We sell automation kit to small workshops, and they keep asking for a six-axis robot arm that can tend a lathe or pack boxes next to people, with no fence. We want 6,000 a year, built under contract. The payload is 5 kg, counting the two-finger gripper we already buy: 0.8 kg, 185 mm long, 85 mm stroke, 40 N, own 24 V lead. With the gripper pointing down and its fingertips on the bench, it should work 800 mm out from the base axis. Every joint should do 180°/s and a full turn either way, and the arm must return to a spot within 0.05 mm.

If the power goes while it stands still, the loaded tool may sink 30 mm at most, yet someone trapped must be able to shove the arm away. It should feel pushes at the tool up to 40 N. Arm, gripper and mounting together: under 25 kg, so one person can carry it, and no more than 180 mm square on the bench, lead aside. IP54. Our benches have four M8 holes on a 132 mm square. The bare foot must also fit machines with four M8 on a 132 mm circle and two 8 mm pins 120 mm apart. The tool face is ISO 9409-1-50-4-M6, with an eight-pin M8 socket beside it. The existing control box gives 48 V through an M23 19-pin plug: about 200 W in usual work, 20 A without end, 40 A for 4 s.

Factory cost should stay near €6,500 without the control box. The maker is a machining and assembly firm that builds by hand at benches. There's money for three large production tools for the body, plus small ones, and each joint must be proved before it goes into an arm.

**Design reasoning**

## What 800 mm and 5 kg ask of each axis

I take links of 425 and 392.2 mm. With the fingertips on the bench at 800 mm, the elbow is still about 60° short of straight, so the arm keeps control there.

The shoulder carries the payload and the links. With my mass budget:

9.81 × (5×0.79 + 8.1×0.17 + 2.9×0.51 + 1.4×0.71 + 1.7×0.79) ≈ 90 N m.

At full stretch, with the load 75 mm beyond the tool face, this rises to about 110 N m. The same load puts 5×9.81×0.201 = 9.9 N m on wrist 1, and the wrist's own weight adds about 1.1.

| Axis | Holding torque needed | Gear average / joint peak |
|---|---|---|
| Base | none from gravity when upright | 108 / 150 N m |
| Shoulder | 90; 110 at full stretch | 108 / 150 |
| Elbow | about 48 | 108 / 150 |
| Wrist 1 | 11 | 11 / 28 |
| Wrist 2 | about 9 | 11 / 28 |
| Wrist 3 | only the load's offset from its axis | 11 / 28 |

## Main choices

| Choice | Alternative | Why it loses |
|---|---|---|
| Two joint sizes, three of each | One large size | Three large wrists add about 3×2.4 = 7 kg: 29 kg against 25 |
| Strain wave gears, 101:1 | Planetary gears | 3 arcminutes of play is 0.7 mm at 800 mm |
| Pin that blocks a slipping star | Power-off disc brake | Its coil must overcome the clamping force, over 100 N even with dry linings; my solenoid works against a 0.77 N spring |
| Wires through hollow axles | Wires outside | Loops would snag on people and on a turning arm |
| Bonded tubes | Cast upper arm and forearm | They would need further large tools |
| Torque estimated from motor current | A torque sensor in each joint | Six more sensors and amplifiers to pay for |

## A joint that is finished on the bench

Each joint is a T-shaped housing. The gear fills the output end, the motor lies behind it, then brake, encoders, drive board and heat plate under a cap. The side port joins it to a neighbouring piece. It can run on the bench before it meets an arm.

The large motor is 76 × 20 mm and gives 1.5 N m: 1.5×101×0.72 = 109 N m at the joint, matched to the gear's 108. The small one, 50 × 8 mm, gives 0.25×101×0.72 = 18 N m, so there the gear's 11 sets the limit. At 180°/s both run at 3,030 rpm, with peak back-EMFs of 39 and 32 V under the 48 V supply. Crossed rollers in the gear unit carry the link's bending; the motor shaft has two ball bearings of its own.

A magnetic ring on the motor shaft positions the joint. A second encoder reads the output through the hollow axle, so the arm knows its angle within a turn at power-up and can check the first. The controller has to remember which turn it is in.

## Holding still, yet giving way

When the 48 V goes, a spring lifts a pin between the four arms of a steel star on the motor shaft. The star is clamped by a wave spring between greased faces. In the large joint it slips at 2×0.13×420 N×14.7 mm = 1.6 N m, and a picked shim keeps this between 1.4 and 1.7. The lower figure holds 1.4×101 = 141 N m at the joint. A person has to push with roughly 200 N at 800 mm sideways, or (1.6×101 + 90)/0.8 = 315 N upwards against the load, plus gear friction.

The price is play. The shaft may turn up to 90° before an arm meets the pin, which is 0.9° at the joint.

## Seams that carry torque and can be opened

At the large seams, two toothed lips 92 mm across are drawn together by a V clamp with two M5 screws. At 150 N m, the fifteen bearing teeth take 150/0.0435/15 = 230 N each. The sixteenth is wider, so the seam shuts one way only. The wrists are smaller and use a 66 mm spigot with six radial M3 screws, unevenly spaced for the same reason. A rubber ring covers each seam and rolls aside for service.

## A full turn without breaking a wire

Power and data go from board to board through bores of 17 and 9 mm. The wires lie loose there and twist. AWG22 torsion wire bears 2,990° a metre, so a turn needs 120 mm; the shortest length has 146 mm. AWG26 needs 91 mm and has at least 124 mm. Ties and clips keep the twist off the plugs.

## Feeling the tool

The tool flange has a 5 mm web cut into three spokes about 7 mm wide, with strain gauges on each. The tool plate stands 0.12 mm from the web's rim and lands on it when overloaded.

## Spending three large tools

The three large die-casting tools go to the housings: one shape for all three large joints, a short one for wrists 1 and 3, and a long one for wrist 2. Cores have at least 1.3° of draft, and seats are bored afterwards.

The elbow piece is wider inside (106 mm) than at its mouths (82 mm), so no solid core could be pulled out. A sand core solves that and needs only a pattern and a core box.

| Pieces | Material | Process |
|---|---|---|
| Housings, end shields | A380 | die-cast, machined |
| Elbow piece | A356 | sand-cast, T6, machined |
| Arm tubes, 86/80 and 75/70 mm | 6061-T6 | drawn tube, turned, keyway broached |
| Tube ends, foot, tool plate | 6061-T6 | turned, drilled or milled |
| Adapter plate | 6061-T6 | milled |
| Output flanges, clamps, sensor body | 7075-T6 | turned, milled |
| Motor shafts | 42CrMo4 | turned, hardened, ground |
| Axles | stainless 304 | turned from tube |
| Encoder hubs | 6061-T6 | turned |
| Brake stars | spring steel | blanked |
| Brake pins | 23MnB4 | cold-headed, hardened, ground |
| Caps | PC-ABS | injection-moulded |
| Seam rings | NBR | compression-moulded |
| Gaskets, clamp seals | foam | die-cut |
| Brake springs | spring steel | coiled |
| Brake collars | C45 | turned, ground |
| Wear rings | PTFE | turned |
| Heat plates | 5052 | blanked, bent |
| Drive boards, tool board | FR4 | reflow-soldered |

Gears, motors, bearings, encoder discs and chips, solenoids, wave springs, connectors and the gripper are bought.

## Building and servicing

1. Bond in the stator, lower the shaft, and fit the end shield.
2. Push in the gear from the other end, then fit the output flange with its axle.
3. Add brake, encoder hubs and board. Set the output encoder's 0.4 mm gap on a feeler foil, then fit the heat plate and run the joint.
4. Join the arm from the foot up, leading each plug through before its seam is shut, then rolling the rubber ring over the seam.
5. Fit tool flange, caps and gripper, then calibrate.

A drive board is reached by taking off one cap, cutting a cable tie and lifting out the heat plate.

## Check against the brief

| Target | Verdict |
|---|---|
| 5 kg with gripper | Met by the arm for short holds: 4.2 kg in the fingers takes about 14 of the wrist's 28 N m, though a 40 N grip needs friction above 0.5, or a ledge under the load, to hold that much. Missed on oily parts from the lathe above 0.4 kg (2×0.1×40 N, halved for safety), as bare metal fingers may find only 0.1 there: they must have that ledge, or a part may drop on someone, and its shape has still to be worked out from the parts and from how each is held. Missed too for holding without end in every pose: the wrist allows 5 kg only up to 75 mm from the tool face, and the shoulder's 110 N m at full stretch is just over its 108. So the controller refuses a program that takes a gear's mean torque past its rating, and calls the user when a long wait does, as an arm that moved by itself could hit someone; will the buyer accept that? Fast moves are to be tested |
| 800 mm, fingertips on the bench | Met in reach; the links allow more. Missed for a loaded tool that stands there, as the controller bars that pose until the slip after a power cut is down from 22 mm to 30 − 21 = 9 mm |
| 180°/s | Met for each joint at rated torque: 3,030 rpm takes 42 V in the large motor and 36 V in the small one, of the 48 V; to be tested under load. Missed when large joints together would overload the supply, as the controller then slows them |
| Full turn either way | Missed at shoulder and elbow once mounted: the upper arm would hit the bench, and with the elbow folded fully, wrist 1 meets the base joint, so the controller limits both. The joints and wires allow it. Does any job need the full turn there? |
| Return within 0.05 mm | To be tested |
| Sink of 30 mm at most | Missed at 800 mm with the gripper down: play alone takes up to 12 + 7 + 2 = 21 mm from shoulder, elbow and wrist, and as it stops the fall the shoulder's star can slip 0.9°×90/(141 − 90) = 1.6°, another 22 mm before gear friction. Missed at the fingertips at full stretch too, where play alone can reach 17 + 11 + 5 = 33 mm. When the power goes, the drive boards must short the motor windings for a second, to slow the fall and cut the slip; what feeds their gate drivers for that second has still to be worked out, and the slip left is to be tested. From the slip so measured, the controller keeps a loaded tool from standing where play and slip still pass 30 mm |
| Can be shoved away | To be tested at 800 mm. Not shown near the base: at 400 mm the pushes worked out above double, to about 400 N sideways and 630 N upwards, which a trapped person may not manage. A way to free someone there has to be worked out, then tested |
| Feels 40 N | To be tested |
| Under 25 kg | Met by budget: 20.6 + 0.8 + 0.8 = 22.2 kg |
| 180 mm square | Met: 160 mm |
| IP54 | To be tested |
| Bench, machine, tool and plug interfaces | Met in size: the plate has holes for M8 screws on a 132 mm square; the foot has four on a 132 mm circle and seats for two 8 mm pins 120 mm apart; the tool face has four M6 on 50 mm and a 31.5 mm recess, with the eight-pin M8 socket beside it; the plug is an M23 with 19 pins. Its pin order must still be matched to the control box |
| 200 W in usual work | To be tested |
| 20 A without end, 40 A for 4 s | To be tested. At full speed a large joint draws over 108×3.14/0.72/48 = 9.8 A at rated torque and 13.6 A at its peak. Three at once take over 29 A, or 41 A at their peak, and two at their peak take 27 A, so the controller slows the joints to keep any draw above 20 A under 4 s and to prevent any above 40 A |
| €6,500 | Not costed; served by shared housings, two joint sizes and current-based torque sensing. Quotes and build hours must settle it before release |
| 6,000 a year, built by hand | Not shown: a trial build has to give the hours and benches needed |
| Each joint proved first | Possible, as each runs complete but for its cap; the loads and pass limits of that run have still to be set |
| Next to people, no fence | Not shown: the limits on speed and joint torque that keep a blow or a squeeze within ISO/TS 15066 have to be worked out, then proved by measuring on the arm |

Two more hazards stay open: a brake stop from full speed is a hard blow on star and pin, which needs testing, and the gripper's own lead hangs outside the wrist. A broken star would drop the arm, so star and pin must be sized to survive a power cut at full speed. That need is still missed: the force of the blow, and the sizes that bear it, have to be worked out. The lead can snag someone, which is a miss too: it must be shortened and plugged into the tool's M8 socket, which gives 24 V, once its signals are checked and matched to the socket's pins.

The model below doesn't have five things yet: a way to free someone trapped near the base, drive boards that short the windings, stars and pins sized for the blow, fingers with a ledge, and the gripper's lead in the tool's socket. Its release waits for these, for the open sums and tests above, and for the buyer's answers on holding 5 kg and on the full turn.

design.py (build123d, millimetres) builds the pieces and their assembly, and ends with product, the parts list, where each made piece names the folder of its shop programs. Its other words: bodies: what moves as one, the first standing still; joins: how the copies of a body hold; joints: a tree, each at 0 in the pose drawn; stops: copies that meet at the end of a range; loops: pins that close a linkage; couples: gears, screws, belts and cables; followers: pushed along until they touch; springs: their two ends; order: each copy with the way it comes from, and how far; show: about six seconds of the product at work; stands: false if it is held, hung or bolted down; mounted: what a wall, door or bench holds; beside: lies by the product; yearly: how many are made in a year; spec: the ratings, loads, sizes and flows of such a product; drives: what moves each axis; tools: tool points with their payload; harnesses: wires and cables with their ends, holds and runs, cut to length. Part 1 of 3:

FILE: design.py
import functools
import math

from build123d import *


# ---- Skeleton
SHOULDER_HEIGHT, UPPER_ARM, FOREARM = 162.5, 425, 392.2
SHOULDER_OFFSET, ELBOW_OFFSET = 137.8, 131.2
WRIST_1_OFFSET, WRIST_2_OFFSET, TOOL_OFFSET = 126.7, 99.7, 99.6
FOOT_ANGLE = 18
POSE = {"base": 115, "shoulder": 12, "elbow": 115, "wrist 1": 16, "wrist 2": -19, "wrist 3": 180}
TRAVEL, SPEED, RATIO, EFFICIENCY, SUPPLY_VOLTS = 360, 180, 101, 0.72, 48

# ---- Fits and casting
PRESS, AXLE_PRESS, BEARING_PRESS, SLIP, BOND = 0.015, 0.02, 0.005, 0.015, 0.03  # on the radius, put on or taken off the shaft or its hole
SEAL_PRESS, LIP_PRESS, BEARING_PLAY, SPIGOT_PLAY, WEAR_PLAY, LAP_BOND = 0.1, 0.25, 0.01, 0.05, 0.15, 0.15  # likewise
RING_STRETCH, RING_SQUEEZE = 0.4, 0.25  # the rubber flat rings are drawn as moulded: so much under their seat, and over their gap at each side
LEAD, EDGE_BREAK = 0.5, 0.4  # chamfers of lead-ins, and of edges that a hand meets
DRAFT, STOCK = 1.3, 0.4  # of the die castings' cores; machining stock
TAP_DRILL = {2: 1.6, 3: 2.5, 4: 3.3, 5: 4.2, 6: 5, 8: 6.8}
PITCH = {2: 0.4, 3: 0.5, 4: 0.7, 5: 0.8, 6: 1, 8: 1.25}
CLEAR = {3: 3.4, 4: 4.5, 5: 5.5, 6: 6.6, 8: 8.5}

# ---- Clamped connection: two toothed lips drawn together by a V clamp
FLANK = 30
LIP_R, NECK_R, LIP_BORE_R, LIP_LAND, LIP_GAP, SHOULDER = 46, 43.5, 41, 3, 0.15, 6
TEETH, TOOTH_APEX, TOOTH_HEIGHT = 16, 1.6, 1.2
KEY_TOOTH, KEY_CAVITY = 2, 3  # wider than the rest by this; the key only clocks the seam, and its flanks stand 0.25 clear
CLAMP_R, CLAMP_BORE_R, CLAMP_ROOT_R, CLAMP_WIDTH, CLAMP_GAP = 56.5, 44, 46.2, 11, 2.5
CLAMP_SCREW_R, CLAMP_SEAT, CLAMP_POCKET_D, CLAMP_MOUTH, CLAMP_THREAD = 50.6, 8.5, 8.7, 5, 13  # the screws are tightened to 4 N m, about 4.4 kN
FOAM_T = 0.7

# ---- Screwed connection: a spigot in a socket, with radial M3 screws under the flat ring
SPIGOT_R, SPIGOT_BORE_R, SPIGOT_DEPTH, BAND_R, BAND_END = 33, 27, 5, 36.5, 3.7
SUNK_ANGLES, PLAIN_ANGLES = (0, 180), (50, 115, 245, 310)  # uneven, so that the holes meet one way only
PLAIN_SEAT_R, PLAIN_POCKET_D, SUNK_TOP_R, SUNK_HEAD_D = 34.7, 6, 36.3, 5.5

# ---- Common to both joint sizes
WEAR_T, WEAR_SLEEVE, WEAR_WALL = 1, 3, 1.5
GASKET_T, GASKET_GAP, SKIRT, SKIRT_PLAY = 2, 1.35, 1, 0.25  # the foam gasket lies behind the skirt of the cap
CAP_WALL, CAP_DRAFT, CAP_DOME, BEAD_HEIGHT, BEAD_PROUD, RECESS_W, CAP_BOSS_W = 2, 0.6, 4.5, 4.2, 1.4, 6.6, 9.8
PANEL_ANGLE, PANEL_W, PANEL_TOP, PANEL_PROUD = 135, 18, 38, 0.6  # the raised panel of the wrists' caps
RIB_W, PIN_RIB_W, SHIELD_T, PILOT, EAR_W = 6, 7.5, 4, 1.5, 8
PIN_BOSS_R, BOSS_CORE_DRAFT = 6, 2.5  # the boss round the large joint's brake pin
PIN_CORE_R, PIN_CORE_L, UNDER_CORE_R, UNDER_CORE_L, UNDER_CORE_AT = 2.25, 14.5, 3, 18, 43.5  # it is cored from the deck and from the gear room
BOARD_T, PLATE_T, PAD_T, TAB_W, TAB_H, TAB_SLOT, TAB_ROOT, TAB_SLEEVE = 1.6, 1.5, 6, 4, 9.5, 14, 10, 0.5
CLIP_L, CLIP_ANGLE, CLIP_FOOT, FOREARM_CLIP_Z, FOREARM_CLIP_BORE = 6, 15, 15, 4, 3.2  # cable clips
FENCE_T, FENCE_H, PEG_D, PEG_L, PEG_SEAT, PEG_PRESS, PEG_POST_D = 1.6, 7, 2, 8, 5, 0.01, 4.4  # guard of the brake star, and the posts and pins that locate the board
PEG_HOLE, PEG_SLOT, POST_HOLE = 2.1, 3.2, 3.5  # a drilled hole places the board, a slot in line with it clocks it, and the standoffs only clamp it
SOLDER_TAIL = 1.2  # all through-hole leads are clipped to this under their board
LOW_POST, MID_POST, TOP_POST, STUD, LONG_STUD, POST_THREAD = 18, 6, 10, 5, 10, 7  # standoffs
STAR_T, STAR_ARMS, STAR_TIP, STAR_LIFT, SHIM_T = 1.5, 4, 2.4, 0.6, 0.5
WAVES, WAVE_PRESS, PRELOAD_H, PRELOAD_W, PRELOAD_TURNS = 3, 0.3, 2, 2.5, 2  # nested wave springs
PIN_D, PIN_L, PIN_HEAD_D, PIN_HEAD, PIN_STROKE = 5, 13.5, 10, 3.6, 3
PIN_ROOM = 0.6  # under the brake pin's head with the power on, so that the plunger always seats in its solenoid
SPRING_D, SPRING_WIRE, SPRING_COILS, SPRING_L, SPRING_FREE = 4.5, 0.3, 8, 5.5, 11  # 0.35 N with the brake on, 0.77 N with it off
SOLENOID_D, SOLENOID_L, SOLENOID_NOSE, SOLENOID_STUD, PLUNGER_D = 11, 23, 1, 5, 3
READER_W, NONIUS_READER_W, READER_T = 3, 5, 0.9
READER_OUT = 0.5  # the motor's reader lies outside its ring's rim, where the field turns in the chip's plane: 33 mT radial, 39 tangential
TRACK_SPACING = 3.6  # iC-MU and iC-MU150 have two rows of Hall sensors so far apart, one to each side of the chip's centre: the outer reads the master track, the inner the nonius track
NONIUS_GAP, HUB_ROOM = 0.4, 1.1  # the gap is set on a feeler foil by sliding the axle hub, which has this room below it
POLE_RING_T, NONIUS_W, NONIUS_T, HUB_PLATE, HUB_PILOT = 3, 6.6, 1.3, 1, 0.9  # magnet rings of the motor's and the output's encoder
TAIL_W, SET_M, SET_L, SET_ANGLES = 4, 2, 3, (145, 215)  # the axle's bearing and the set screws of the encoder hubs
AIR_GAP, SLOTS, POLES = 0.6, 18, 20
MAIN_FUSE, MAIN_WIRES = 20, 6  # the bus from the control box to the elbow: amps without end, and wires a pole
MAIN_PINS, WRIST_PINS = ["BUS_A", *["+48V"] * MAIN_WIRES, "BUS_B", *["GND"] * MAIN_WIRES], ["+48V", "GND", "BUS_A", "+48V", "GND", "BUS_B"]


class Size:
    """One size of joint. Its frame: origin where the axes cross, z toward the cap, x toward the side port."""

    def __init__(s, **sizes):
        vars(s).update(sizes)
        s.mouth = s.ring_w / 2 + WEAR_T - s.seam
        s.gear_seat = s.gear_face + s.gear_l
        s.bolt_face = s.gear_seat - s.brim_t - s.race_w
        s.seal_top = s.floor - 2
        s.shield_top = s.deck + SHIELD_T
        s.rear_bearing = s.shield_top - PILOT - s.bearing_w
        s.front_bearing = s.gear_face - s.bearing_w
        s.axle_foot = s.hub_end + 1
        s.bush_r = s.axle_bore_r - 0.5
        s.star = s.shield_top + STAR_LIFT
        s.shim = s.star + STAR_T + s.wave_h
        s.clip = s.shim + SHIM_T
        s.shaft_end = s.clip + s.clip_t + 3.5
        s.tail = s.shaft_end + 0.7
        s.board = s.shield_top + LOW_POST
        s.pole_ring = s.board - READER_T - s.reader_gap - POLE_RING_T
        s.reader = polar(s.pole_r + READER_OUT, s.reader_angle)
        s.nonius = s.board - READER_T - NONIUS_GAP - NONIUS_T
        s.master_track_r = s.pole_pairs * s.pole_length / math.pi  # the reader's pole length holds on this track
        s.nonius_track_r = s.master_track_r - TRACK_SPACING
        s.between_tracks = round(s.master_track_r - TRACK_SPACING / 2, 1)  # radius of the reader's centre, and of the middle of the disc's face
        s.axle_top = s.board + BOARD_T + 3.8
        s.shaft_screws, s.axle_screws = s.shaft_end - 1.4, s.board + BOARD_T + 2
        s.peg_top = s.board - LEAD
        s.pegs = [polar(s.star_r + 3.7, way * s.peg_angle) for way in (1, -1)]
        s.plate = s.board + BOARD_T + MID_POST
        s.cap_floor = s.plate + PLATE_T + TOP_POST
        s.rated = min(s.average, math.floor(s.torque * RATIO * EFFICIENCY))  # what the gear bears and the motor gives without end
        s.posts = [polar(s.post_r, a) for a in s.post_angles]
        s.pin = polar(s.pin_r, s.pin_angle)
        s.rim = Plane((0, 0, s.rim_z), x_dir=(1, 0, tan(s.rim_slope)), z_dir=(-tan(s.rim_slope), 0, 1))


def tan(degrees):
    return math.tan(math.radians(degrees))


def polar(r, degrees):
    return r * math.cos(math.radians(degrees)), r * math.sin(math.radians(degrees))


LARGE = Size(
    name="Large", r=58, port_r=57.5, blend=3, seam=66, ring_w=12, ring_r=58, ring_bore_r=CLAMP_R - RING_STRETCH,
    rim_z=44.5, rim_slope=17, crown=73, cap_taper=3.5, cap_round=10, cap_boss=4.5, cap_screw=12,
    post_r=48, post_angles=(45, 135, 225, 315),
    gear=25, gear_r=55, gear_face=-52, gear_l=33, brim_t=3, brim_r=46, race_w=17, roller_d=5, rollers=36,  # gear unit
    spline_r=42, spline_w=11, pitch_r=32, cam_bore_r=14, ball_d=5, average=108, torque=1.5, amps=10, peak=150,
    m=4, bolts=12, bolt_start=0, bolt_r=51, bolt_l=30, out_bolt_r=37, out_bolt_l=25,
    flange_r=LIP_R, flange_t=6, hub_r=23, hub_end=-68, axle_r=10, axle_bore_r=8.5,  # output flange
    room_r=54.3, floor=-12, floor_t=4, sleeve_r=42, deck=21, seal_r=21, seal_w=7, seal_hub_r=25,  # housing
    motor_r=38, motor_bore_r=27.5, rotor_bore_r=21, stack_z=-6, stack=20, overhang=1, coil=4.5, coil_rim=2,  # motor
    journal_r=12.5, bearing_r=18.5, bearing_w=7, inner_ring_r=14.4, land_r=16, shaft_bore_r=10.5, bearing="6805", preload_t=0.5, preload_free=4.1,
    star_r=42, star_hub_r=18, arm_w=8, pin_r=45, pin_angle=180, clip_t=1.2, clip_r=11.95, clip_slot=1.3,  # brake
    wave_w=4, wave_t=0.5, wave_turns=3, wave_h=2, wave_free=3.3, shim_r=17.5,  # its clutch is set to slip at 1.4 to 1.7 N m
    tail_bearing="6704", tail_r=13.5, pole_pairs=64, pole_length=1.28, nonius_reader="iC-MU", bits=20, peg_angle=30,  # output's encoder
    pole_bore_r=33.5, pole_r=37.5, reader_gap=2.6, reader_angle=90,  # motor's encoder
    board_r=52, board_flat=43, eye_r=14, plate_r=52.5, bay_x=11, bay_w=60,  # electronics
    sockets={"J1": (31, -6.5, 0), "J2": (31, 14.5, 0), "J3": (24.5, -25, 180), "J4": (20, 24, 90)}, pad=(-4, -33, 28, 16),
    bus={"J1": [*["+48V"] * MAIN_WIRES, "BUS_A", "FUSED", *["GND"] * MAIN_WIRES, "BUS_B", "FUSED"], "J2": MAIN_PINS}, fuse=6.3,
    tab=-2, wire_gap=(48, 13), loop=22, clip_z=45, clip_bore=5, phases="WWVVUU", phase_wire="AWG18 PTFE", leads={"tie": 41, "motor": 96, "brake": 85, "clip": 33},  # wiring
)
SMALL = Size(
    name="Small", r=38.5, port_r=37.7, blend=5, seam=48, ring_w=8, ring_r=38.2, ring_bore_r=BAND_R - RING_STRETCH,
    rim_z=27, rim_slope=22, crown=60, cap_taper=4, cap_round=9, cap_boss=2.2, cap_screw=6,
    post_r=30, post_angles=(60, 180, 300),
    gear=14, gear_r=35, gear_face=-41, gear_l=23.5, brim_t=2.5, brim_r=28.5, race_w=12, roller_d=3, rollers=36,  # gear unit
    spline_r=25, spline_w=7, pitch_r=18, cam_bore_r=9, ball_d=3, average=11, torque=0.25, amps=2, peak=28,
    m=3, bolts=8, bolt_start=22.5, bolt_r=32, bolt_l=20, out_bolt_r=21.5, out_bolt_l=16,
    flange_r=SPIGOT_R - SPIGOT_PLAY, flange_t=4, hub_r=16, hub_end=-53, axle_r=6, axle_bore_r=4.5,  # output flange
    room_r=35.1, floor=-12.5, floor_t=3, sleeve_r=27.5, deck=7, seal_r=14, seal_w=4, seal_hub_r=16.2,  # housing
    motor_r=25, motor_bore_r=17.5, rotor_bore_r=13, stack_z=-7, stack=8, overhang=2, coil=4, coil_rim=1.6,  # motor
    journal_r=8.5, bearing_r=13, bearing_w=5, inner_ring_r=9.95, land_r=11, shaft_bore_r=6.5, bearing="6803", preload_t=0.25, preload_free=3.7,
    star_r=26, star_hub_r=12.5, arm_w=5.5, pin_r=29, pin_angle=135, clip_t=1, clip_r=8.1, clip_slot=1.1,  # brake
    wave_w=3, wave_t=0.25, wave_turns=4, wave_h=1.5, wave_free=2.6, shim_r=12,  # its clutch is set to slip at 0.3 to 0.36 N m
    tail_bearing="6701", tail_r=9, pole_pairs=32, pole_length=1.5, nonius_reader="iC-MU150", bits=19, peg_angle=40,  # output's encoder
    pole_bore_r=19.5, pole_r=22, reader_gap=1.6, reader_angle=180,  # motor's encoder
    board_r=33.8, board_flat=27, eye_r=9.8, plate_r=34.2, bay_x=8, bay_w=41,  # electronics
    sockets={"J1": (20, -1.25, 0), "J2": (19, 10, 0), "J3": (17.5, -11, 90), "J4": (12.5, 18, 0)}, pad=(-4, -18.5, 20, 12),
    bus={"J1": ["FUSED", "GND", "BUS_A", "-", "FUSED", "GND", "BUS_B", "-"], "J2": WRIST_PINS}, fuse=3.5,  # two open ways make the outlet's plug too long for the inlet
    tab=-2, wire_gap=(31, 9), loop=22, clip_z=33, clip_bore=2.7, phases="UVW", phase_wire="AWG22 PTFE", leads={"tie": 31, "motor": 70, "brake": 45, "clip": 28},  # wiring
)
LARGE_PORT = SHOULDER_OFFSET - LARGE.seam
SHORT_PORT, LONG_PORT = WRIST_2_OFFSET - SMALL.seam, WRIST_1_OFFSET - SMALL.seam
AXLE_STEP, LEAD_SLOT, LEAD_ANGLE, BUSH_L, BUSH_BARB, BUSH_WALL = 0.5, 10, -20, 10, 0.4, 0.7
BUSH_NOSE, BUSH_SLIT, BUSH_FINGER = 2, 0.6, 45  # of the snap bushes; a finger's width is in degrees
SEAL_LEAD, SEAL_LEAD_L = 1.4, 5  # DIN 3760 lead-in of the seal land

# ---- Elbow piece and tubes
ELBOW_SEAM, ELBOW_R = ELBOW_OFFSET - LARGE.seam, LARGE.port_r
ELBOW_WALL = 4.5  # thick enough for a sand casting
UPPER_R, FOREARM_R, FLARE_R, FLARE_RIM, FLARE_SLOPE, FLARE_BLEND, FLARE_NECK = 43, 37.5, LARGE.port_r, 9, 45, 10, 4.5
UPPER_BORE_R, FOREARM_BORE_R, LAP, LAP_WALL = 40, 35, 16, 2.5  # bonded lap of the tube ends
KEY_D, KEY_L, KEY_AT, KEYWAY = 3, 6, 10, 1.2  # a pin in each end runs in the one keyway of the tube, and sets the axes parallel
UPPER_SPAN, FOREARM_SPAN = UPPER_ARM - 2 * LARGE_PORT, FOREARM - ELBOW_SEAM - SHORT_PORT

# ---- Foot and adapter plate
PLATE_SIDE, PLATE_THICK, PLATE_CORNER, TABLE_PITCH = 160, 12, 8, 132
FOOT_R, FOOT_RIM, FOOT_TOP_R, FOOT_CONE = 74.5, 17, 57.5, 84
FOOT_SEAM = SHOULDER_HEIGHT - LARGE.seam
FOOT_BOLT_R, DOWEL_R, DOWEL_D, DOWEL_DEPTH, DOWEL_SLOT = 66, 60, 8, 9, 2  # the arm's mounting face: four M8 on 132, two pins of 8
POCKET_FLOOR, POCKET_ROOT_R, POCKET_CENTRE, POCKET_OPEN, BOLT_SINK, BOLT_SINK_D = 20, 9.5, 68, 55, 6, 13.5
CAVE_R, CEILING, CEILING_T, GLAND_M, NOTCH_W, NOTCH_H = 53, 72, 7, 16, 12, 11
LOBES = [(0, 42, 24), *((way * a, 53, 11) for a in (70, 110, 159) for way in (1, -1))]  # angle, distance, radius; turned by 90 degrees the foot stands on a pin
LOBE_DEPTH, EARTH_AT = 28, (-26, 0)
CABLE_D, COUPLING_D, COUPLING_L, COUPLING_AT, COUPLING_ANGLE = 9.3, 24, 130, (240, 164), 15

# ---- Tool flange, in the frame of wrist 3
SENSOR_R, SENSOR_CHAMFER, TOOL_PROUD = 37.5, 2.5, 6.5
TOOL_R, TOOL_BOLT_R, TOOL_RECESS_D, TOOL_RECESS, TOOL_PIN_D, TOOL_THREAD = 31.5, 25, 31.5, 6.2, 6, 9  # ISO 9409-1-50-4-M6
SENSOR_BORE_R, SEAL_BORE_R, WEB_TOP, WEB_T = 31.5, 31.8, -76, 5
WINDOW_R, WINDOW_W, WINDOW_ARC, SPOKES, GAUGE_T = 19.5, 10, 68, (60, 180, 300), 0.6  # flexure
STOP_GAP = 0.12  # overload stop: the back of the tool plate lands on the web's rim at a tilting moment of about 30 N m
TOOL_HUB_R, TOOL_PILOT_R, HUB_BOLT_R, HUB_THREAD = 14, 5, 10, 8.5
HUB_PINS, HUB_PIN_D, HUB_PIN_L, HUB_PIN_SEAT = [polar(11, a) for a in SPOKES[:2]], 3, 10, 5.5  # they clock the tool plate and take its torque
O_RING_R, O_RING_CORD, O_GROOVE_R, O_GROOVE_W, O_GROOVE_Z = 30, 2, 30.15, 2.65, -91.5
TOOL_POST_R, TOOL_POST_FLATS, TOOL_STUD, TOOL_POST_ANGLES, TOOL_BOARD_R, TOOL_BOARD_FLAT = 27, 4.5, 4, (60, 180, 300), 31, 24
TIE_R, TIE_ANGLE, TIE_SPAN, TIE_HOLE = 9.5, 260, 6, 2.8  # the bus is tied to the tool board through two holes
TOOL_SOCKETS = {"J1": (-12.5, 12, 270), "J2": (8.5, 0, 90), **{f"J{k}": (*polar(WINDOW_R, a), a + 90) for k, a in enumerate(SPOKES, 3)}}
PLUG_PEGS, PLUG_PEG_D = [(-15, 8.3), (-10, 8.3)], 1.7  # of the Nano-Fit socket J1
TOOL_PINS = {"AI2": "white", "AI3": "brown", "TI1": "green", "TI0": "yellow", "TOOL_V": "grey", "TO1": "pink", "TO0": "blue", "GND": "red"}  # M8 tool socket, pins 1 to 8
SOCKET_Z, SOCKET_FLAT, SOCKET_SEAT_D = -68, 37, 10.5
FIELD_Z, FIELD_FLAT, FIELD_W = -58, 36, 8  # the sunk field between the socket and the flat ring
SOCKET_COLLAR, SOCKET_NOSE, SOCKET_CAP = 2, 8, 10  # heights over the flat

# ---- Gripper, in the frame of the tool face
GRIP_R, GRIP_ADAPTER, GRIP_CASE, FORK_W, FORK_TOP, CHEEK_T, LINK_T = 34, 10, 55, 68, 98, 4, 14
OUTER_PIVOT, INNER_PIVOT, LINK_L, LINK_W, LINK_ANGLE, PIVOT_D = (28, 63), (11, 75), 62, 8, 7, 4
FINGER_TIP, FINGER_T, FINGER_W, GRIP_RANGE = 185, 6, 22, (-12.5, 30)
GRIP_SLOT, GRIP_SLOT_DEPTH = 1, 4.5  # the pilot centres the adapter; the pin of the tool face only clocks it, in this radial slot

UP = (Align.CENTER, Align.CENTER, Align.MIN)
DOWN = (Align.CENTER, Align.CENTER, Align.MAX)
ALONG_X = Plane((0, 0, 0), x_dir=(0, 0, 1), z_dir=(0, 1, 0))  # a half section (radius, x) about the port's axis


# ---- Sketches and features that several pieces share
def section(points, plane=Plane.XZ):
    """A closed outline through (radius, height) points; a third number rounds that corner."""
    with BuildSketch(plane) as sketch:
        with BuildLine():
            Polyline(*[p[:2] for p in points], close=True)
        make_face()
        for p in points:
            if len(p) == 3:
                fillet(sketch.vertices().sort_by_distance((p[0], p[1], 0))[0], p[2])
    return sketch.sketch


def band(inner, outer, low, high):
    return section([(inner, low), (outer, low), (outer, high), (inner, high)])


def circle_of(r, count, start=None):
    """Points on a bolt circle, by default half a step off the x axis."""
    return [polar(r, (180 / count if start is None else start) + 360 * k / count) for k in range(count)]


def holes(points, top, d, depth):
    with Locations(*[(x, y, top) for x, y in points]):
        Cylinder(d / 2, abs(depth), align=DOWN if depth > 0 else UP, mode=Mode.SUBTRACT)


def blind_threads(points, top, m, depth):
    holes(points, top, m, depth)
    holes(points, top, TAP_DRILL[m], depth + math.copysign(3 * PITCH[m], depth))


def port_face(x):
    """The frame of a connection on a side port: z into the piece, the key toward the cap."""
    return Plane((x, 0, 0), x_dir=(0, 0, 1), z_dir=(-1, 0, 0)).location


def radial(angle, r):
    return Rot(0, 0, angle) * Pos(r, 0, 0) * Rot(0, 90, 0)


def lip(seam, way, face):
    """The outside of a clamp lip, from its face to its shoulder; way: the side of the seam that the piece lies on."""
    root = LIP_LAND + (LIP_R - NECK_R) * tan(FLANK)
    return [(r, seam + way * t) for r, t in ((LIP_R, face), (LIP_R, LIP_LAND), (NECK_R, root), (NECK_R, SHOULDER))]


def tooth_half_width(k, height, key=KEY_TOOTH):
    """At that height over the seam; tooth 0 is the wide key."""
    return (TOOTH_APEX - height) / tan(FLANK) + (key / 2 if k == 0 else 0)


@functools.cache
def vees(key):
    """The sixteen V prisms of a toothed face, pointing to +z from the seam."""
    with BuildPart() as prisms:
        for k in range(TEETH):
            base, top = tooth_half_width(k, -LEAD, key), tooth_half_width(k, TOOTH_APEX, key)
            ridge = [(top, TOOTH_APEX), (-top, TOOTH_APEX)] if top else [(0, TOOTH_APEX)]
            across = Plane.YZ.rotated((0, 0, 360 * k / TEETH)).offset(NECK_R)
            extrude(section([(-base, -LEAD), (base, -LEAD), *ridge], across), amount=3.5, both=True)
    return prisms.part


@functools.cache
def tooth_gaps():
    """What is cut from a lip on the +z side of the seam to leave its teeth."""
    with BuildPart() as gaps:
        revolve(band(LIP_BORE_R - LEAD, LIP_R + LEAD, -TOOTH_HEIGHT - 0.2, LIP_GAP))
        add(vees(KEY_TOOTH).moved(Rot(180, 0, 0)), mode=Mode.SUBTRACT)
    return gaps.part


@functools.cache
def socket_holes():
    """Screw seats in the band of a socket whose seam is z = 0."""
    with BuildPart() as seats:
        with Locations(*[radial(a, SPIGOT_R - 1) for a in SUNK_ANGLES + PLAIN_ANGLES]):
            Cylinder(CLEAR[3] / 2, 4, align=UP)
        with Locations(*[radial(a, PLAIN_SEAT_R) for a in PLAIN_ANGLES]):
            Cylinder(PLAIN_POCKET_D / 2, 2, align=UP)
        with Locations(*[radial(a, SUNK_TOP_R + LEAD) for a in SUNK_ANGLES]):
            Cone(1.5, SUNK_HEAD_D / 2 + LEAD, SUNK_HEAD_D / 2 + LEAD - 1.5, align=DOWN)
    return seats.part


def spigot_threads(seam):
    with Locations(*[Pos(0, 0, seam) * radial(a, SPIGOT_BORE_R - LEAD) for a in SUNK_ANGLES + PLAIN_ANGLES]):
        Cylinder(1.5, SPIGOT_R - SPIGOT_BORE_R + 1, align=UP, mode=Mode.SUBTRACT)


# ---- Foot
def make_adapter_plate():
    with BuildPart() as plate:
        with BuildSketch():
            RectangleRounded(PLATE_SIDE, PLATE_SIDE, PLATE_CORNER)
        extrude(amount=PLATE_THICK)
        with Locations((0, 0, PLATE_THICK)):
            with GridLocations(TABLE_PITCH, TABLE_PITCH, 2, 2):
                CounterBoreHole(CLEAR[8] / 2, BOLT_SINK_D / 2, BOLT_SINK)
        underside, *_, top = plate.faces().sort_by(Axis.Z)
        chamfer([*top.edges(), *underside.outer_wire().edges()], EDGE_BREAK)
        holes(circle_of(FOOT_BOLT_R, 4), PLATE_THICK, 8, PLATE_THICK)
        holes(circle_of(DOWEL_R, 2, 90), PLATE_THICK, DOWEL_D - 2 * PRESS, PLATE_THICK)
    return plate.part


def pocket_outline(r=POCKET_ROOT_R, reach=32):
    """A V pocket on the x axis with a root of radius r: mouth, apex, mouth."""
    apex = POCKET_CENTRE - r / math.sin(math.radians(POCKET_OPEN))
    x, y = polar(reach + r / tan(POCKET_OPEN), POCKET_OPEN)
    return [(apex + x, y), (apex, 0, r), (apex + x, -y)]


FOOT_OUTSIDE = [*lip(FOOT_SEAM, -1, LIP_GAP), (FOOT_TOP_R, FOOT_SEAM - SHOULDER), (FOOT_TOP_R, FOOT_CONE), (FOOT_R, FOOT_RIM), (FOOT_R, LEAD), (FOOT_R - LEAD, 0)]
FOOT_CAVE = [(CAVE_R + 1, 0), (CAVE_R, 1), (CAVE_R, CEILING, 8), (GLAND_M / 2, CEILING)]


def make_foot():
    deck = CEILING + CEILING_T
    with BuildPart() as foot:
        revolve(section([*FOOT_OUTSIDE, *FOOT_CAVE, (GLAND_M / 2, deck), (LIP_BORE_R, deck), (LIP_BORE_R, FOOT_SEAM - LIP_GAP)]))
        for k in range(4):
            extrude(section(pocket_outline(), Plane.XY.rotated((0, 0, 45 + 90 * k)).offset(POCKET_FLOOR)), amount=FOOT_CONE, dir=(0, 0, 1), mode=Mode.SUBTRACT)
        holes(circle_of(FOOT_BOLT_R, 4), POCKET_FLOOR, CLEAR[8], POCKET_FLOOR)
        holes(circle_of(FOOT_BOLT_R, 4), POCKET_FLOOR, BOLT_SINK_D, BOLT_SINK)
        for angle, distance, r in LOBES:
            holes([polar(distance, angle)], 0, 2 * r, -LOBE_DEPTH)
        holes([(0, DOWEL_R)], 0, DOWEL_D + 2 * SLIP, -DOWEL_DEPTH)
        with BuildSketch():
            with Locations((0, -DOWEL_R)):
                SlotCenterToCenter(DOWEL_SLOT, DOWEL_D + 2 * SLIP, rotation=90)
        extrude(amount=DOWEL_DEPTH, mode=Mode.SUBTRACT)
        with Locations((FOOT_R, 0, 0)):
            Box(2 * (FOOT_R - CAVE_R), NOTCH_W, NOTCH_H, align=UP, mode=Mode.SUBTRACT)  # cable outlet
        holes([EARTH_AT], deck, 4, CEILING_T)
        add(vees(KEY_CAVITY).moved(Pos(0, 0, FOOT_SEAM) * Rot(180, 0, 0)), mode=Mode.SUBTRACT)
    return foot.part


# ---- Housings
@functools.cache
def tee(s, reach=110):
    """The blended barrel and port, running on past their three ends."""
    with BuildPart() as skin:
        Cylinder(s.r, 2 * reach, rotation=(0, 0, 180))
        revolve(section([(0, 0), (s.port_r, 0), (s.port_r, reach), (0, reach)], ALONG_X), Axis.X)
        fillet(skin.edges().filter_by(GeomType.BSPLINE), s.blend)
    return skin.part


def lean(length):
    return length * tan(DRAFT)


def port_end(s, port):
    return port - LIP_GAP if s is LARGE else port + BAND_END


@functools.cache
def gear_room(s):
    """The cored room for the gear unit, below the partition."""
    low, seat, under = s.mouth - 2, s.gear_seat - STOCK, s.floor - s.floor_t
    hub, bore = s.seal_top - s.seal_w - LEAD, s.seal_r - STOCK
    with BuildPart() as room:
        revolve(section([(0, low), (s.gear_r - STOCK / 2, low), (s.gear_r - STOCK / 2 - lean(seat - low), seat, 1), (s.brim_r, seat), (s.brim_r - 1, under, 1),
                         (s.seal_hub_r + 0.4, under, 1), (s.seal_hub_r, hub), (bore, hub), (bore - 0.3, s.seal_top - STOCK),
                         (s.land_r + 1.5, s.seal_top - STOCK), (s.land_r + 1.3, s.floor), (0, s.floor)]))
        if s is LARGE:
            with Locations((*polar(UNDER_CORE_AT, s.pin_angle), seat)):
                Cone(UNDER_CORE_R, UNDER_CORE_R - UNDER_CORE_L * tan(BOSS_CORE_DRAFT), UNDER_CORE_L, align=UP)
    return room.part


@functools.cache
def motor_room(s):
    """The cored room above the partition: it leaves the stator sleeve, and ribs for the standoffs and the brake pin."""
    top, deck, bore, ledge = s.crown, s.deck + STOCK, s.motor_r - STOCK, s.motor_r - s.coil_rim + 0.6
    with BuildPart() as room:
        revolve(section([(0, s.floor), (ledge - 0.3, s.floor, 1), (ledge, s.stack_z + STOCK), (bore - lean(deck - s.stack_z), s.stack_z + STOCK), (bore, deck),
                         (s.sleeve_r, deck), (s.sleeve_r + lean(deck - s.floor), s.floor, 1), (s.room_r, s.floor, 1), (s.room_r + lean(top - s.floor), top), (0, top)]))
        for angle, width in (*((a, RIB_W) for a in s.post_angles), (s.pin_angle, PIN_RIB_W)):
            across, foot = Plane.YZ.rotated((0, 0, angle)).offset(s.motor_r + 1), width / 2 + lean(deck - s.floor + 1)
            rib = section([(-foot, s.floor - 1), (foot, s.floor - 1), (width / 2, deck), (-width / 2, deck)], across)
            extrude(rib, amount=s.r - s.motor_r, dir=across.z_dir, mode=Mode.SUBTRACT)
        if s is LARGE:
            back, front, corner = s.motor_r + 1, s.pin_r + PIN_BOSS_R, PIN_BOSS_R - 1
            boss = section([(back, -PIN_BOSS_R), (front, -PIN_BOSS_R, corner), (front, PIN_BOSS_R, corner), (back, PIN_BOSS_R)], Plane.XY.rotated((0, 0, s.pin_angle)).offset(deck))
            extrude(boss, amount=deck - s.floor + 1, dir=(0, 0, -1), taper=-DRAFT, mode=Mode.SUBTRACT)
            with Locations((*s.pin, deck)):
                Cone(PIN_CORE_R - PIN_CORE_L * tan(BOSS_CORE_DRAFT), PIN_CORE_R, PIN_CORE_L, align=DOWN)
    return room.part


@functools.cache
def port_room(s, port):
    """The cored port: a bore with a window into the motor room and, in the large size, a pocket round it."""
    end = port_end(s, port) + 2
    bore = (LIP_BORE_R if s is LARGE else SPIGOT_R - 0.8) - STOCK / 2
    with BuildPart() as room:
        if s is LARGE:
            inner, outer = LIP_R + STOCK / 2, s.port_r - 2.3
            revolve(section([(inner, end), (inner + lean(end), 0), (outer - lean(end), 0), (outer, end)], ALONG_X), Axis.X)
            Cylinder(s.r, 4 * s.r, rotation=(0, 0, 180), mode=Mode.SUBTRACT)
        revolve(section([(0, 0), (bore - lean(end), 0), (bore, end), (0, end)], ALONG_X), Axis.X)
        wall = section([(0, -s.r), (s.r, -s.r), (s.r, s.floor + 1), (s.room_r - LEAD, s.floor + 2), (s.room_r - LEAD, s.r), (0, s.r)], Plane.XZ.rotated((0, 0, 180)))
        revolve(wall, mode=Mode.SUBTRACT)
    return room.part


@functools.cache
def housing_casting(s, port):
    with BuildPart() as casting:
        add(tee(s))
        split(bisect_by=Plane.XY.offset(s.mouth - STOCK))
        split(bisect_by=Plane.YZ.offset(port_end(s, port) + STOCK), keep=Keep.BOTTOM)
        split(bisect_by=s.rim, keep=Keep.BOTTOM)
        for room in (gear_room(s), motor_room(s), port_room(s, port)):
            add(room, mode=Mode.SUBTRACT)
    return casting.part


def seat(r, mouth, floor, inner):
    """A bored seat with its lead-in, from the mouth to the inner edge of its shoulder."""
    return [(r + LEAD, mouth), (r, mouth + math.copysign(LEAD, floor - mouth)), (r, floor), (inner, floor)]


def bored(points, plane=Plane.XZ, axis=Axis.Z):
    revolve(section([(0, points[0][1]), *points[:-1], (0, points[-1][1])], plane), axis, mode=Mode.SUBTRACT)


def gear_bore(s):
    return seat(s.gear_r, s.mouth, s.gear_seat, s.brim_r - 1)


def seal_bore(s):
    return seat(s.seal_r, s.seal_top - s.seal_w - LEAD, s.seal_top, s.land_r + 1)


def port_bore(s, port):
    if s is LARGE:
        return [(LIP_BORE_R, port - LIP_GAP), (LIP_BORE_R, port - SHOULDER), (LIP_BORE_R - 1.5, port - SHOULDER)]
    return seat(SPIGOT_R, port + BAND_END, port - SPIGOT_DEPTH, SPIGOT_R - 2)


def housing(s, port):
    end, shoulder = port_end(s, port), port - s.ring_w / 2
    outside = lip(port, -1, LIP_GAP) if s is LARGE else [(BAND_R, end), (BAND_R, shoulder)]
    with BuildPart() as case:
        add(housing_casting(s, port))
        split(bisect_by=Plane.XY.offset(s.mouth))
        revolve(section([*gear_bore(s), (s.brim_r - 1, s.mouth)]), mode=Mode.SUBTRACT)
        bored(seal_bore(s))
        holes([(0, 0)], s.deck, 2 * s.room_r, -1)  # the deck is faced
        bored(seat(s.motor_r + BOND, s.deck, s.stack_z, 0))
        with Locations(Rot(0, 0, LEAD_ANGLE) * Pos(s.motor_r + 2, 0, s.stack_z + s.stack)):
            Box(8, LEAD_SLOT, 10, align=UP, mode=Mode.SUBTRACT)  # way out for the motor leads
        blind_threads(circle_of(s.bolt_r, s.bolts, s.bolt_start), s.gear_seat, s.m, s.gear_seat - s.floor - 4)
        blind_threads(s.posts, s.deck, 3, POST_THREAD)
        holes([s.pin], s.deck, PIN_D, PIN_L + SPRING_L)
        revolve(section([(0, end), *outside, (s.r, shoulder), (s.r, end + 1), (0, end + 1)], ALONG_X), Axis.X, mode=Mode.SUBTRACT)
        bored(port_bore(s, port), ALONG_X, Axis.X)
        add((vees(KEY_CAVITY) if s is LARGE else socket_holes()).moved(port_face(port)), mode=Mode.SUBTRACT)
    return case.part


def make_large_housing():
    return housing(LARGE, LARGE_PORT)


def make_small_housing():
    return housing(SMALL, SHORT_PORT)


def make_long_housing():
    return housing(SMALL, LONG_PORT)


# ---- Caps and seals
def dome(s, inset):
    """Half section of the cap's crown and tapered side, inset by a wall."""
    low = s.rim_z - s.r * tan(s.rim_slope) - 3
    side, edge, top = s.r + 0.8 - inset, s.crown - CAP_DOME - inset, s.crown - inset
    corner = (side - (edge - low) * tan(s.cap_taper), edge)
    with BuildSketch(Plane.XZ) as half:
        with BuildLine():
            Polyline((0, top), (0, low), (side, low), corner)
            TangentArc((0, top), corner, tangent=(1, 0))
        make_face()
        fillet(half.vertices().sort_by_distance((*corner, 0))[0], s.cap_round - inset)
    return half.sketch


def screw_slots(s, z, width):
    with BuildSketch(Plane.XY.offset(z)) as slots:
        with Locations(*[Rot(0, 0, a) * Pos(s.post_r + 6, 0) for a in s.post_angles]):
            SlotCenterToCenter(12, width)
    return slots.sketch


def rim_cone(s, proud):
    """A drafted cone that stands so far proud of the housing where the rim is highest."""
    foot = s.r + proud + (s.rim_z + s.r * tan(s.rim_slope)) * tan(CAP_DRAFT)
    Cone(foot, foot - s.crown * tan(CAP_DRAFT), s.crown, align=UP)


def cap_panel(s):
    across, foot = Plane.YZ.rotated((0, 0, PANEL_ANGLE)), PANEL_W / 2 + lean(PANEL_TOP)
    with BuildPart(mode=Mode.PRIVATE) as panel:
        revolve(dome(s, -PANEL_PROUD))
        extrude(section([(-foot, 0), (foot, 0), (PANEL_W / 2, PANEL_TOP), (-PANEL_W / 2, PANEL_TOP)], across), amount=2 * s.r, dir=across.z_dir, mode=Mode.INTERSECT)
    return panel.part


@functools.cache
def cap_outside(s):
    """The cap's outer body with its rim bead and screw recesses, running on below the rim."""
    with BuildPart() as body:
        rim_cone(s, BEAD_PROUD)
        split(bisect_by=s.rim.offset(BEAD_HEIGHT - SKIRT), keep=Keep.BOTTOM)
        fillet(body.faces().filter_by(GeomType.PLANE).sort_by(Axis.Z)[-1].edges(), 0.8)
        revolve(dome(s, 0))
        if s is SMALL:
            add(cap_panel(s))
        extrude(screw_slots(s, s.cap_floor + s.cap_boss, RECESS_W), amount=10, taper=-4, mode=Mode.SUBTRACT)
        fillet([edge for edge in body.edges(Select.NEW) if edge.bounding_box().max.Z > s.cap_floor + s.cap_boss + 0.1], 0.8)
    return body.part


@functools.cache
def cap_room(s):
    with BuildPart() as room:
        rim_cone(s, SKIRT_PLAY)
        split(bisect_by=s.rim.offset(GASKET_GAP), keep=Keep.BOTTOM)
        revolve(dome(s, CAP_WALL))
        extrude(screw_slots(s, s.cap_floor, CAP_BOSS_W), amount=12, taper=-3, mode=Mode.SUBTRACT)
        with Locations(*[(x, y, s.cap_floor) for x, y in s.posts]):
            Cone(CLEAR[3] / 2 + 0.05, CLEAR[3] / 2 - 0.05, s.cap_boss, align=UP)
    return room.part


def cap(s):
    with BuildPart() as lid:
        add(cap_outside(s))
        split(bisect_by=s.rim.offset(-SKIRT))
        add(cap_room(s), mode=Mode.SUBTRACT)
    return lid.part


def gasket_ovals(s):
    """Half axes of the gasket's outer and inner edge."""
    return [(r / math.cos(math.radians(s.rim_slope)), r) for r in (s.r, s.r - 2.6)]


def gasket(s):
    outer, inner = gasket_ovals(s)
    with BuildPart() as ring:
        with BuildSketch():
            Ellipse(*outer)
            Ellipse(*inner, mode=Mode.SUBTRACT)
        extrude(amount=GASKET_T)
    return ring.part


def turned(points):
    with BuildPart() as piece:
        revolve(section(points))
    return piece.part


def flat_ring(s):
    half = s.ring_w / 2 + RING_SQUEEZE
    return turned([(s.ring_bore_r, -half), (s.ring_r, -half, 0.6), (s.ring_r, half, 0.6), (s.ring_bore_r, half)])


def wear_ring_outside(s):
    """It floats in the housing's mouth, where the flat ring traps it."""
    return [(s.gear_r - LEAD, WEAR_SLEEVE), (s.gear_r - WEAR_PLAY, WEAR_SLEEVE - LEAD), (s.gear_r - WEAR_PLAY, 0), (s.r - 0.2, 0), (s.r - 0.2, -WEAR_T)]


def wear_ring(s):
    return turned([*wear_ring_outside(s), (s.gear_r - WEAR_WALL, -WEAR_T), (s.gear_r - WEAR_WALL, WEAR_SLEEVE)])


def make_large_cap():
    return cap(LARGE)


def make_small_cap():
    return cap(SMALL)


def make_large_gasket():
    return gasket(LARGE)


def make_small_gasket():
    return gasket(SMALL)


def make_large_flat_ring():
    return flat_ring(LARGE)


def make_small_flat_ring():
    return flat_ring(SMALL)


def make_large_wear_ring():
    return wear_ring(LARGE)


def make_small_wear_ring():
    return wear_ring(SMALL)


# ---- Clamps
def clamp_groove():
    mouth, root = (LIP_LAND + (LIP_R - r) * tan(FLANK) for r in (CLAMP_BORE_R, CLAMP_ROOT_R))
    return [(CLAMP_BORE_R, mouth), (CLAMP_ROOT_R, root), (CLAMP_ROOT_R, -root), (CLAMP_BORE_R, -mouth)]


def make_clamp_half():
    """One end takes a screw's head and the other its thread, so that two like halves make a clamp."""
    half = CLAMP_WIDTH / 2
    with BuildPart() as clamp:
        revolve(section([*clamp_groove(), (CLAMP_BORE_R, -half), (CLAMP_R, -half), (CLAMP_R, half), (CLAMP_BORE_R, half)]), revolution_arc=180)
        split(bisect_by=Plane.ZX.offset(CLAMP_GAP / 2))
        with Locations(Pos(CLAMP_SCREW_R, 0, 0) * Rot(-90, 0, 0)):
            Cylinder(CLEAR[5] / 2, CLAMP_SEAT, align=UP, mode=Mode.SUBTRACT)
        with Locations(Pos(CLAMP_SCREW_R, CLAMP_SEAT, 0) * Rot(-90, 0, 0)):
            Cylinder(CLAMP_POCKET_D / 2, CLAMP_R, align=UP, mode=Mode.SUBTRACT)
            Box(CLAMP_POCKET_D, CLAMP_MOUTH, CLAMP_R, align=(Align.MIN, Align.CENTER, Align.MIN), mode=Mode.SUBTRACT)  # takes off the counterbore's feather edge
        with Locations(Pos(-CLAMP_SCREW_R, CLAMP_GAP / 2, 0) * Rot(-90, 0, 0)):
            Cylinder(2.5, CLAMP_THREAD, align=UP, mode=Mode.SUBTRACT)
            Cylinder(TAP_DRILL[5] / 2, CLAMP_THREAD + 3 * PITCH[5], align=UP, mode=Mode.SUBTRACT)
    return clamp.part


def make_clamp_seal():
    with BuildPart() as foam:
        revolve(band(LIP_R + 1, CLAMP_R - 0.3, 0, FOAM_T), revolution_arc=180)  # the ends of two butt across the clamp's gap
    return foam.part


# ---- Elbow piece and tubes
def knee(r, length):
    """Two round legs, along z and x, that meet in a ball."""
    with BuildPart() as body:
        with BuildSketch(Plane.XY):
            Circle(r)
            split(bisect_by=Plane.YZ, keep=Keep.BOTTOM)
        revolve(axis=Axis((0, 0, 0), (0, -1, 0)), revolution_arc=90)
        with BuildPart(mode=Mode.PRIVATE) as leg:
            Cylinder(r, length, align=UP, rotation=(0, 0, 90))
            split(bisect_by=MITRE)
        add([leg.part, leg.part.mirror(MITRE)])
    return body.part


MITRE = Plane((0, 0, 0), z_dir=(-1, 0, 1))
ELBOW_FACES = (Pos(0, 0, ELBOW_SEAM) * Rot(180, 0, 0), port_face(ELBOW_SEAM))


def make_elbow_piece():
    """The casting is heat-treated to T6 before it is machined: as cast, its lips would yield under the clamps."""
    shoulder = ELBOW_SEAM - SHOULDER
    with BuildPart() as elbow:
        add(knee(ELBOW_R, shoulder))
        add(knee(ELBOW_R - ELBOW_WALL, shoulder - ELBOW_WALL), mode=Mode.SUBTRACT)
        for plane, axis, face in zip((Plane.XZ, ALONG_X), (Axis.Z, Axis.X), ELBOW_FACES):
            revolve(section([*lip(ELBOW_SEAM, -1, LIP_GAP), (0, shoulder), (0, ELBOW_SEAM - LIP_GAP)], plane), axis)
            bored([(LIP_BORE_R, ELBOW_SEAM), (LIP_BORE_R, shoulder - ELBOW_WALL - 1), (0, shoulder - ELBOW_WALL - 1)], plane, axis)
            add(vees(KEY_CAVITY).moved(face), mode=Mode.SUBTRACT)
    return elbow.part


def flare_length(r):
    return FLARE_RIM + round((FLARE_R - r) / tan(FLARE_SLOPE), 1) + FLARE_NECK


def lap(bore, start):
    """The spigot that is bonded into a tube, from its shoulder."""
    return [(bore - LAP_BOND, start), (bore - LAP_BOND, start + LAP - LEAD), (bore - LAP_BOND - LEAD, start + LAP)]


def key_hole(bore, start, angle=0):
    with Locations(Pos(0, 0, start + KEY_AT) * radial(angle, bore)):
        Cylinder(KEY_D / 2 - PRESS, LAP_WALL + 1, align=DOWN, mode=Mode.SUBTRACT)


def flare_cone(r, bore):
    end = flare_length(r)
    return [(FLARE_R, FLARE_RIM, 2), (r, end - FLARE_NECK, FLARE_BLEND), (r, end), *lap(bore, end)]


def flare_inside(r, bore):
    return [(LIP_BORE_R, -TOOTH_HEIGHT), (LIP_BORE_R, 14), (bore - LAP_WALL, flare_length(r) - 3), (bore - LAP_WALL, flare_length(r) + LAP)]

def flare(r, bore):
    with BuildPart() as end:
        revolve(section([*lip(0, 1, -TOOTH_HEIGHT), (FLARE_R, SHOULDER), *flare_cone(r, bore), *flare_inside(r, bore)[::-1]]))
        add(tooth_gaps(), mode=Mode.SUBTRACT)
        key_hole(bore, flare_length(r))
    return end.part


def make_upper_flare():
    return flare(UPPER_R, UPPER_BORE_R)


def make_forearm_flare():
    return flare(FOREARM_R, FOREARM_BORE_R)


TUBE_END = SMALL.ring_w / 2 + 2
TUBE_END_OUTSIDE = [(SPIGOT_R - LEAD, -SPIGOT_DEPTH), (SPIGOT_R - SPIGOT_PLAY, LEAD - SPIGOT_DEPTH), (SPIGOT_R - SPIGOT_PLAY, SMALL.ring_w / 2), (FOREARM_R, SMALL.ring_w / 2), (FOREARM_R, TUBE_END)]
TUBE_END_INSIDE = [(FOREARM_BORE_R - LAP_WALL, TUBE_END + LAP), (FOREARM_BORE_R - LAP_WALL, TUBE_END + 4), (SPIGOT_BORE_R, TUBE_END - 2), (SPIGOT_BORE_R, -SPIGOT_DEPTH)]
UPPER_TUBE_L = UPPER_SPAN - 2 * flare_length(UPPER_R)
FOREARM_TUBE_L = FOREARM_SPAN - flare_length(FOREARM_R) - TUBE_END


def make_forearm_end():
    with BuildPart() as end:
        revolve(section([*TUBE_END_OUTSIDE, *lap(FOREARM_BORE_R, TUBE_END), *TUBE_END_INSIDE]))
        spigot_threads(0)
        key_hole(FOREARM_BORE_R, TUBE_END, 180)
    return end.part


def sleeve(inner, outer, low, high):
    with BuildPart() as tube:
        revolve(band(inner, outer, low, high))
    return tube.part


def arm_tube(bore, r, length):
    with BuildPart() as tube:
        revolve(band(bore, r, 0, length))
        with Locations((bore, 0, 0)):
            Box(2 * KEYWAY, KEY_D + 2 * SLIP, length, align=UP, mode=Mode.SUBTRACT)
    return tube.part


def make_upper_tube():
    return arm_tube(UPPER_BORE_R, UPPER_R, UPPER_TUBE_L)


def make_forearm_tube():
    return arm_tube(FOREARM_BORE_R, FOREARM_R, FOREARM_TUBE_L)


# ---- Drive train
FLANGE_PILOT = 2


def flange_inside(s):
    """From the pilot round the gear's rigid ring, past the seat in which the front bearing floats, to the seat of the axle."""
    top, floor, axle = s.gear_face + FLANGE_PILOT, s.front_bearing - PRELOAD_H, s.axle_r - AXLE_STEP
    return [*seat(s.spline_r + SLIP, top, s.gear_face, 0)[:3], *seat(s.bearing_r + BEARING_PLAY, s.gear_face, floor, 0)[:3],
            *seat(axle, floor, s.axle_foot, s.bush_r), (s.bush_r, s.hub_end)]


def flange_outside(s):
    """From the output face to the gear."""
    if s is LARGE:
        return [*lip(-s.seam, 1, -TOOTH_HEIGHT), (s.flange_r, SHOULDER - s.seam), (s.flange_r, s.gear_face + FLANGE_PILOT)]
    return [(s.flange_r - LEAD, s.hub_end), (s.flange_r, s.hub_end + LEAD), (s.flange_r, s.gear_face + FLANGE_PILOT)]


def flange_well(s):
    """Outer radius and floor of the well that takes the screw heads."""
    return LIP_BORE_R if s is LARGE else SPIGOT_BORE_R, s.gear_face - s.flange_t


def output_flange(s):
    (well, floor), outside = flange_well(s), flange_outside(s)
    with BuildPart() as flange:
        revolve(section([*outside, *flange_inside(s), (s.hub_r, s.hub_end), (s.hub_r, floor), (well, floor), (well, outside[0][1])]))
        holes(circle_of(s.out_bolt_r, s.bolts), s.gear_face, CLEAR[s.m], s.flange_t)
        if s is LARGE:
            add(tooth_gaps().moved(Pos(0, 0, -s.seam)), mode=Mode.SUBTRACT)
        else:
            spigot_threads(-s.seam)
    return flange.part


def shaft_front(s, stock=0):
    """Front journal, cam seat, seal land and rotor seat, each with its lead-in, up to the rotor's shoulder; stock is left for grinding."""
    steps = [(s.journal_r + BEARING_PRESS, s.front_bearing, 0.2, LEAD), (s.cam_bore_r + PRESS, s.gear_face + LEAD, 0.2, LEAD),
             (s.land_r, s.gear_face + s.spline_w, SEAL_LEAD, SEAL_LEAD_L), (s.rotor_bore_r - BOND, s.stack_z - s.overhang, 0.2, LEAD)]
    shoulder, points = s.stack_z + s.stack + s.overhang, []
    for (r, z, drop, run), end in zip(steps, [step[1] for step in steps[1:]] + [shoulder]):
        points += [(r - drop, z), (r + stock, z + run * (1 + stock / drop)), (r + stock, end)]
    return [*points, (s.rotor_bore_r + 0.8, shoulder), (s.rotor_bore_r + 0.8, shoulder + 1)]


def shaft_rear(s, stock=0):
    """The rear journal, which also takes the brake and the encoder hub, from the shaft's end."""
    journal = s.journal_r + BEARING_PRESS + stock
    return [(s.journal_r - 0.3, s.shaft_end), (journal, s.shaft_end - 0.3 - stock), (journal, s.rear_bearing), (s.inner_ring_r, s.rear_bearing), (s.inner_ring_r, s.rear_bearing - LEAD)]


def motor_shaft(s):
    with BuildPart() as shaft:
        revolve(section([*shaft_front(s), *shaft_rear(s)[::-1], (s.shaft_bore_r, s.shaft_end), (s.shaft_bore_r, s.front_bearing)]))
        top = s.clip + s.clip_t
        revolve(band(s.clip_r, s.journal_r + 1, top - s.clip_slot, top), mode=Mode.SUBTRACT)  # DIN 471 groove
    return shaft.part


def axle_ends(s):
    """The press seat for the output flange, and the journal for the tail bearing and the hub, each from its end of the axle."""
    r, journal, step = s.axle_r - AXLE_STEP, s.axle_r - BEARING_PRESS, s.front_bearing - 1
    return ([(r - 0.2, s.axle_foot), (r + AXLE_PRESS, s.axle_foot + LEAD), (r + AXLE_PRESS, step), (journal, step)],
            [(journal - 0.3, s.axle_top), (journal, s.axle_top - LEAD)])


def axle(s):
    foot, head = axle_ends(s)
    return turned([*foot, *head[::-1], (s.axle_bore_r + 0.3, s.axle_top), (s.axle_bore_r, s.axle_top - 0.3), (s.axle_bore_r, s.axle_foot)])


def set_screw_places(r, z):
    return [Pos(0, 0, z) * radial(a, r) for a in SET_ANGLES]


def motor_hub_profile(s):
    """Underside and top, each from the bore to the rim; the bore for the shaft; the seat in which the tail bearing is bonded."""
    foot, top, barrel, web = s.clip + s.clip_t + 0.3, s.tail + TAIL_W, s.tail_r + 2.5, s.journal_r - 0.7
    pilot, rim, under = s.pole_bore_r - BOND, s.pole_r - LEAD, s.pole_ring - 1.2
    return ([(barrel, foot), (barrel, under), (rim, under)],
            [(barrel, top), (barrel, s.pole_ring + LEAD), (pilot, s.pole_ring + LEAD), (pilot, s.pole_ring), (rim, s.pole_ring)],
            seat(s.journal_r + SLIP, foot, s.shaft_end, web), seat(s.tail_r + BEARING_PLAY, top, s.tail, web))


def motor_hub(s):
    """It sits on the end of the motor shaft, and carries the motor's magnet ring and the bearing of the axle."""
    under, over, bore, bearing_seat = motor_hub_profile(s)
    with BuildPart() as hub:
        revolve(section([*under, *over[::-1], *bearing_seat, *bore[::-1]]))
        with Locations(*set_screw_places(s.journal_r - LEAD, s.shaft_screws)):
            Cylinder(SET_M / 2, 5, align=UP, mode=Mode.SUBTRACT)
    return hub.part


def axle_hub_profile(s):
    """The outside from the top to the rim's lower edge, and the inside from there up into the bore, recessed where the motor hub comes near."""
    boss, pilot, rim, under = s.axle_r + SET_L, s.between_tracks - NONIUS_W / 2 - SLIP, s.between_tracks + NONIUS_W / 2 - LEAD, s.nonius - HUB_PLATE
    bore, recess, floor = s.axle_r + BEARING_PLAY, s.tail_r + 3.5, s.tail + TAIL_W + HUB_ROOM
    return ([(boss, s.axle_top), (boss, s.nonius + HUB_PILOT), (pilot, s.nonius + HUB_PILOT), (pilot, s.nonius), (rim, s.nonius), (rim, under)],
            [*([(recess, under), (recess, floor)] if s is LARGE else []), (bore + 0.3, floor), (bore, floor + 0.3)])


def axle_hub(s):
    """It slides on the axle and carries the output's magnet ring; its boss stands through the board, so that it is locked with the reader in place."""
    outside, inside = axle_hub_profile(s)
    with BuildPart() as hub:
        revolve(section([*outside, *inside, (inside[-1][0], s.axle_top)]))
        with Locations(*set_screw_places(s.axle_r - LEAD, s.axle_screws)):
            Cylinder(SET_M / 2, SET_L + 1, align=UP, mode=Mode.SUBTRACT)
    return hub.part


def shield_bore(s):
    return [*seat(s.bearing_r + SLIP, s.rear_bearing, s.rear_bearing + s.bearing_w, s.bearing_r - 1.2), (s.bearing_r - 1.2, s.shield_top)]


def shield_outline(s):
    with BuildSketch(Plane.XY.offset(s.shield_top)) as outline:
        Circle(s.sleeve_r)
        with Locations(*[Rot(0, 0, a) * Pos(s.post_r / 2, 0) for a in s.post_angles]):
            SlotCenterToCenter(s.post_r, EAR_W)
        fillet(outline.vertices().filter_by(lambda v: abs(math.hypot(v.X, v.Y) - s.sleeve_r) < 0.01), 2)
    return outline.sketch


def fence(s):
    """A wall between the brake star and the wires in the port, which ends in the two posts for the board's pins."""
    inner, top, under, post = s.star_r + 1, s.shield_top + FENCE_H, s.deck - STOCK, PEG_POST_D / 2 + lean(s.peg_top - s.shield_top)
    outer, slope = inner + FENCE_T + 2 * lean(FENCE_H), lean(FENCE_H)
    wall = [(inner - 2, under), (outer - slope, under), (outer, s.shield_top), (outer - slope, top), (inner + slope, top), (inner, s.shield_top), (inner - 2, s.shield_top)]
    revolve(section(wall, Plane.XZ.rotated((0, 0, -s.peg_angle))), revolution_arc=2 * s.peg_angle)
    with Locations(*[(x, y, s.shield_top) for x, y in s.pegs]):
        Cone(post, PEG_POST_D / 2, s.peg_top - s.shield_top, align=UP)
        Cone(post - slope, post, s.shield_top - under, align=DOWN)
    split(bisect_by=Plane.YZ.offset(outer - 0.1), keep=Keep.BOTTOM)  # where the gate is trimmed off


@functools.cache
def shield_casting(s):
    under, hub, bore, eye = s.deck - STOCK, s.bearing_r + 3, s.bearing_r - STOCK, s.bearing_r - 1.2 - STOCK
    with BuildPart() as shield:
        extrude(shield_outline(s), amount=under - s.shield_top, taper=2)
        fence(s)
        pilot = s.motor_r + STOCK
        revolve(section([(0, s.deck), (pilot + 0.1, s.deck), (pilot, s.deck - PILOT), (pilot - 2.5, s.deck - PILOT), (pilot - 2.7, under), (hub + 0.2, under), (hub, s.rear_bearing), (0, s.rear_bearing)]))
        ledge = s.rear_bearing + s.bearing_w - STOCK
        bored([(bore, s.rear_bearing), (bore - 0.35, ledge), (eye, ledge), (eye - 0.15, s.shield_top), (0, s.shield_top)])
        with Locations((*s.pin, s.shield_top)):
            Cone(PIN_HEAD_D / 2 + 1.2, PIN_HEAD_D / 2 + 0.9, SHIELD_T + 2, align=DOWN, mode=Mode.SUBTRACT)  # room for the brake pin
    return shield.part


def end_shield(s):
    with BuildPart() as shield:
        add(shield_casting(s))
        revolve(band(s.motor_r + BOND - SLIP, s.r, s.rear_bearing, s.deck), mode=Mode.SUBTRACT)
        bored([*shield_bore(s), (0, s.shield_top)])
        holes(s.posts, s.shield_top, CLEAR[3], SHIELD_T)
        holes(s.pegs, s.peg_top, PEG_D - PEG_PRESS, PEG_SEAT)
    return shield.part


def collar_outside(s):
    low = s.rear_bearing + s.bearing_w
    return [(s.inner_ring_r, low), (s.inner_ring_r, low + LEAD), (s.bearing_r - 1.7, low + LEAD), (s.bearing_r - 1.7, s.star)]
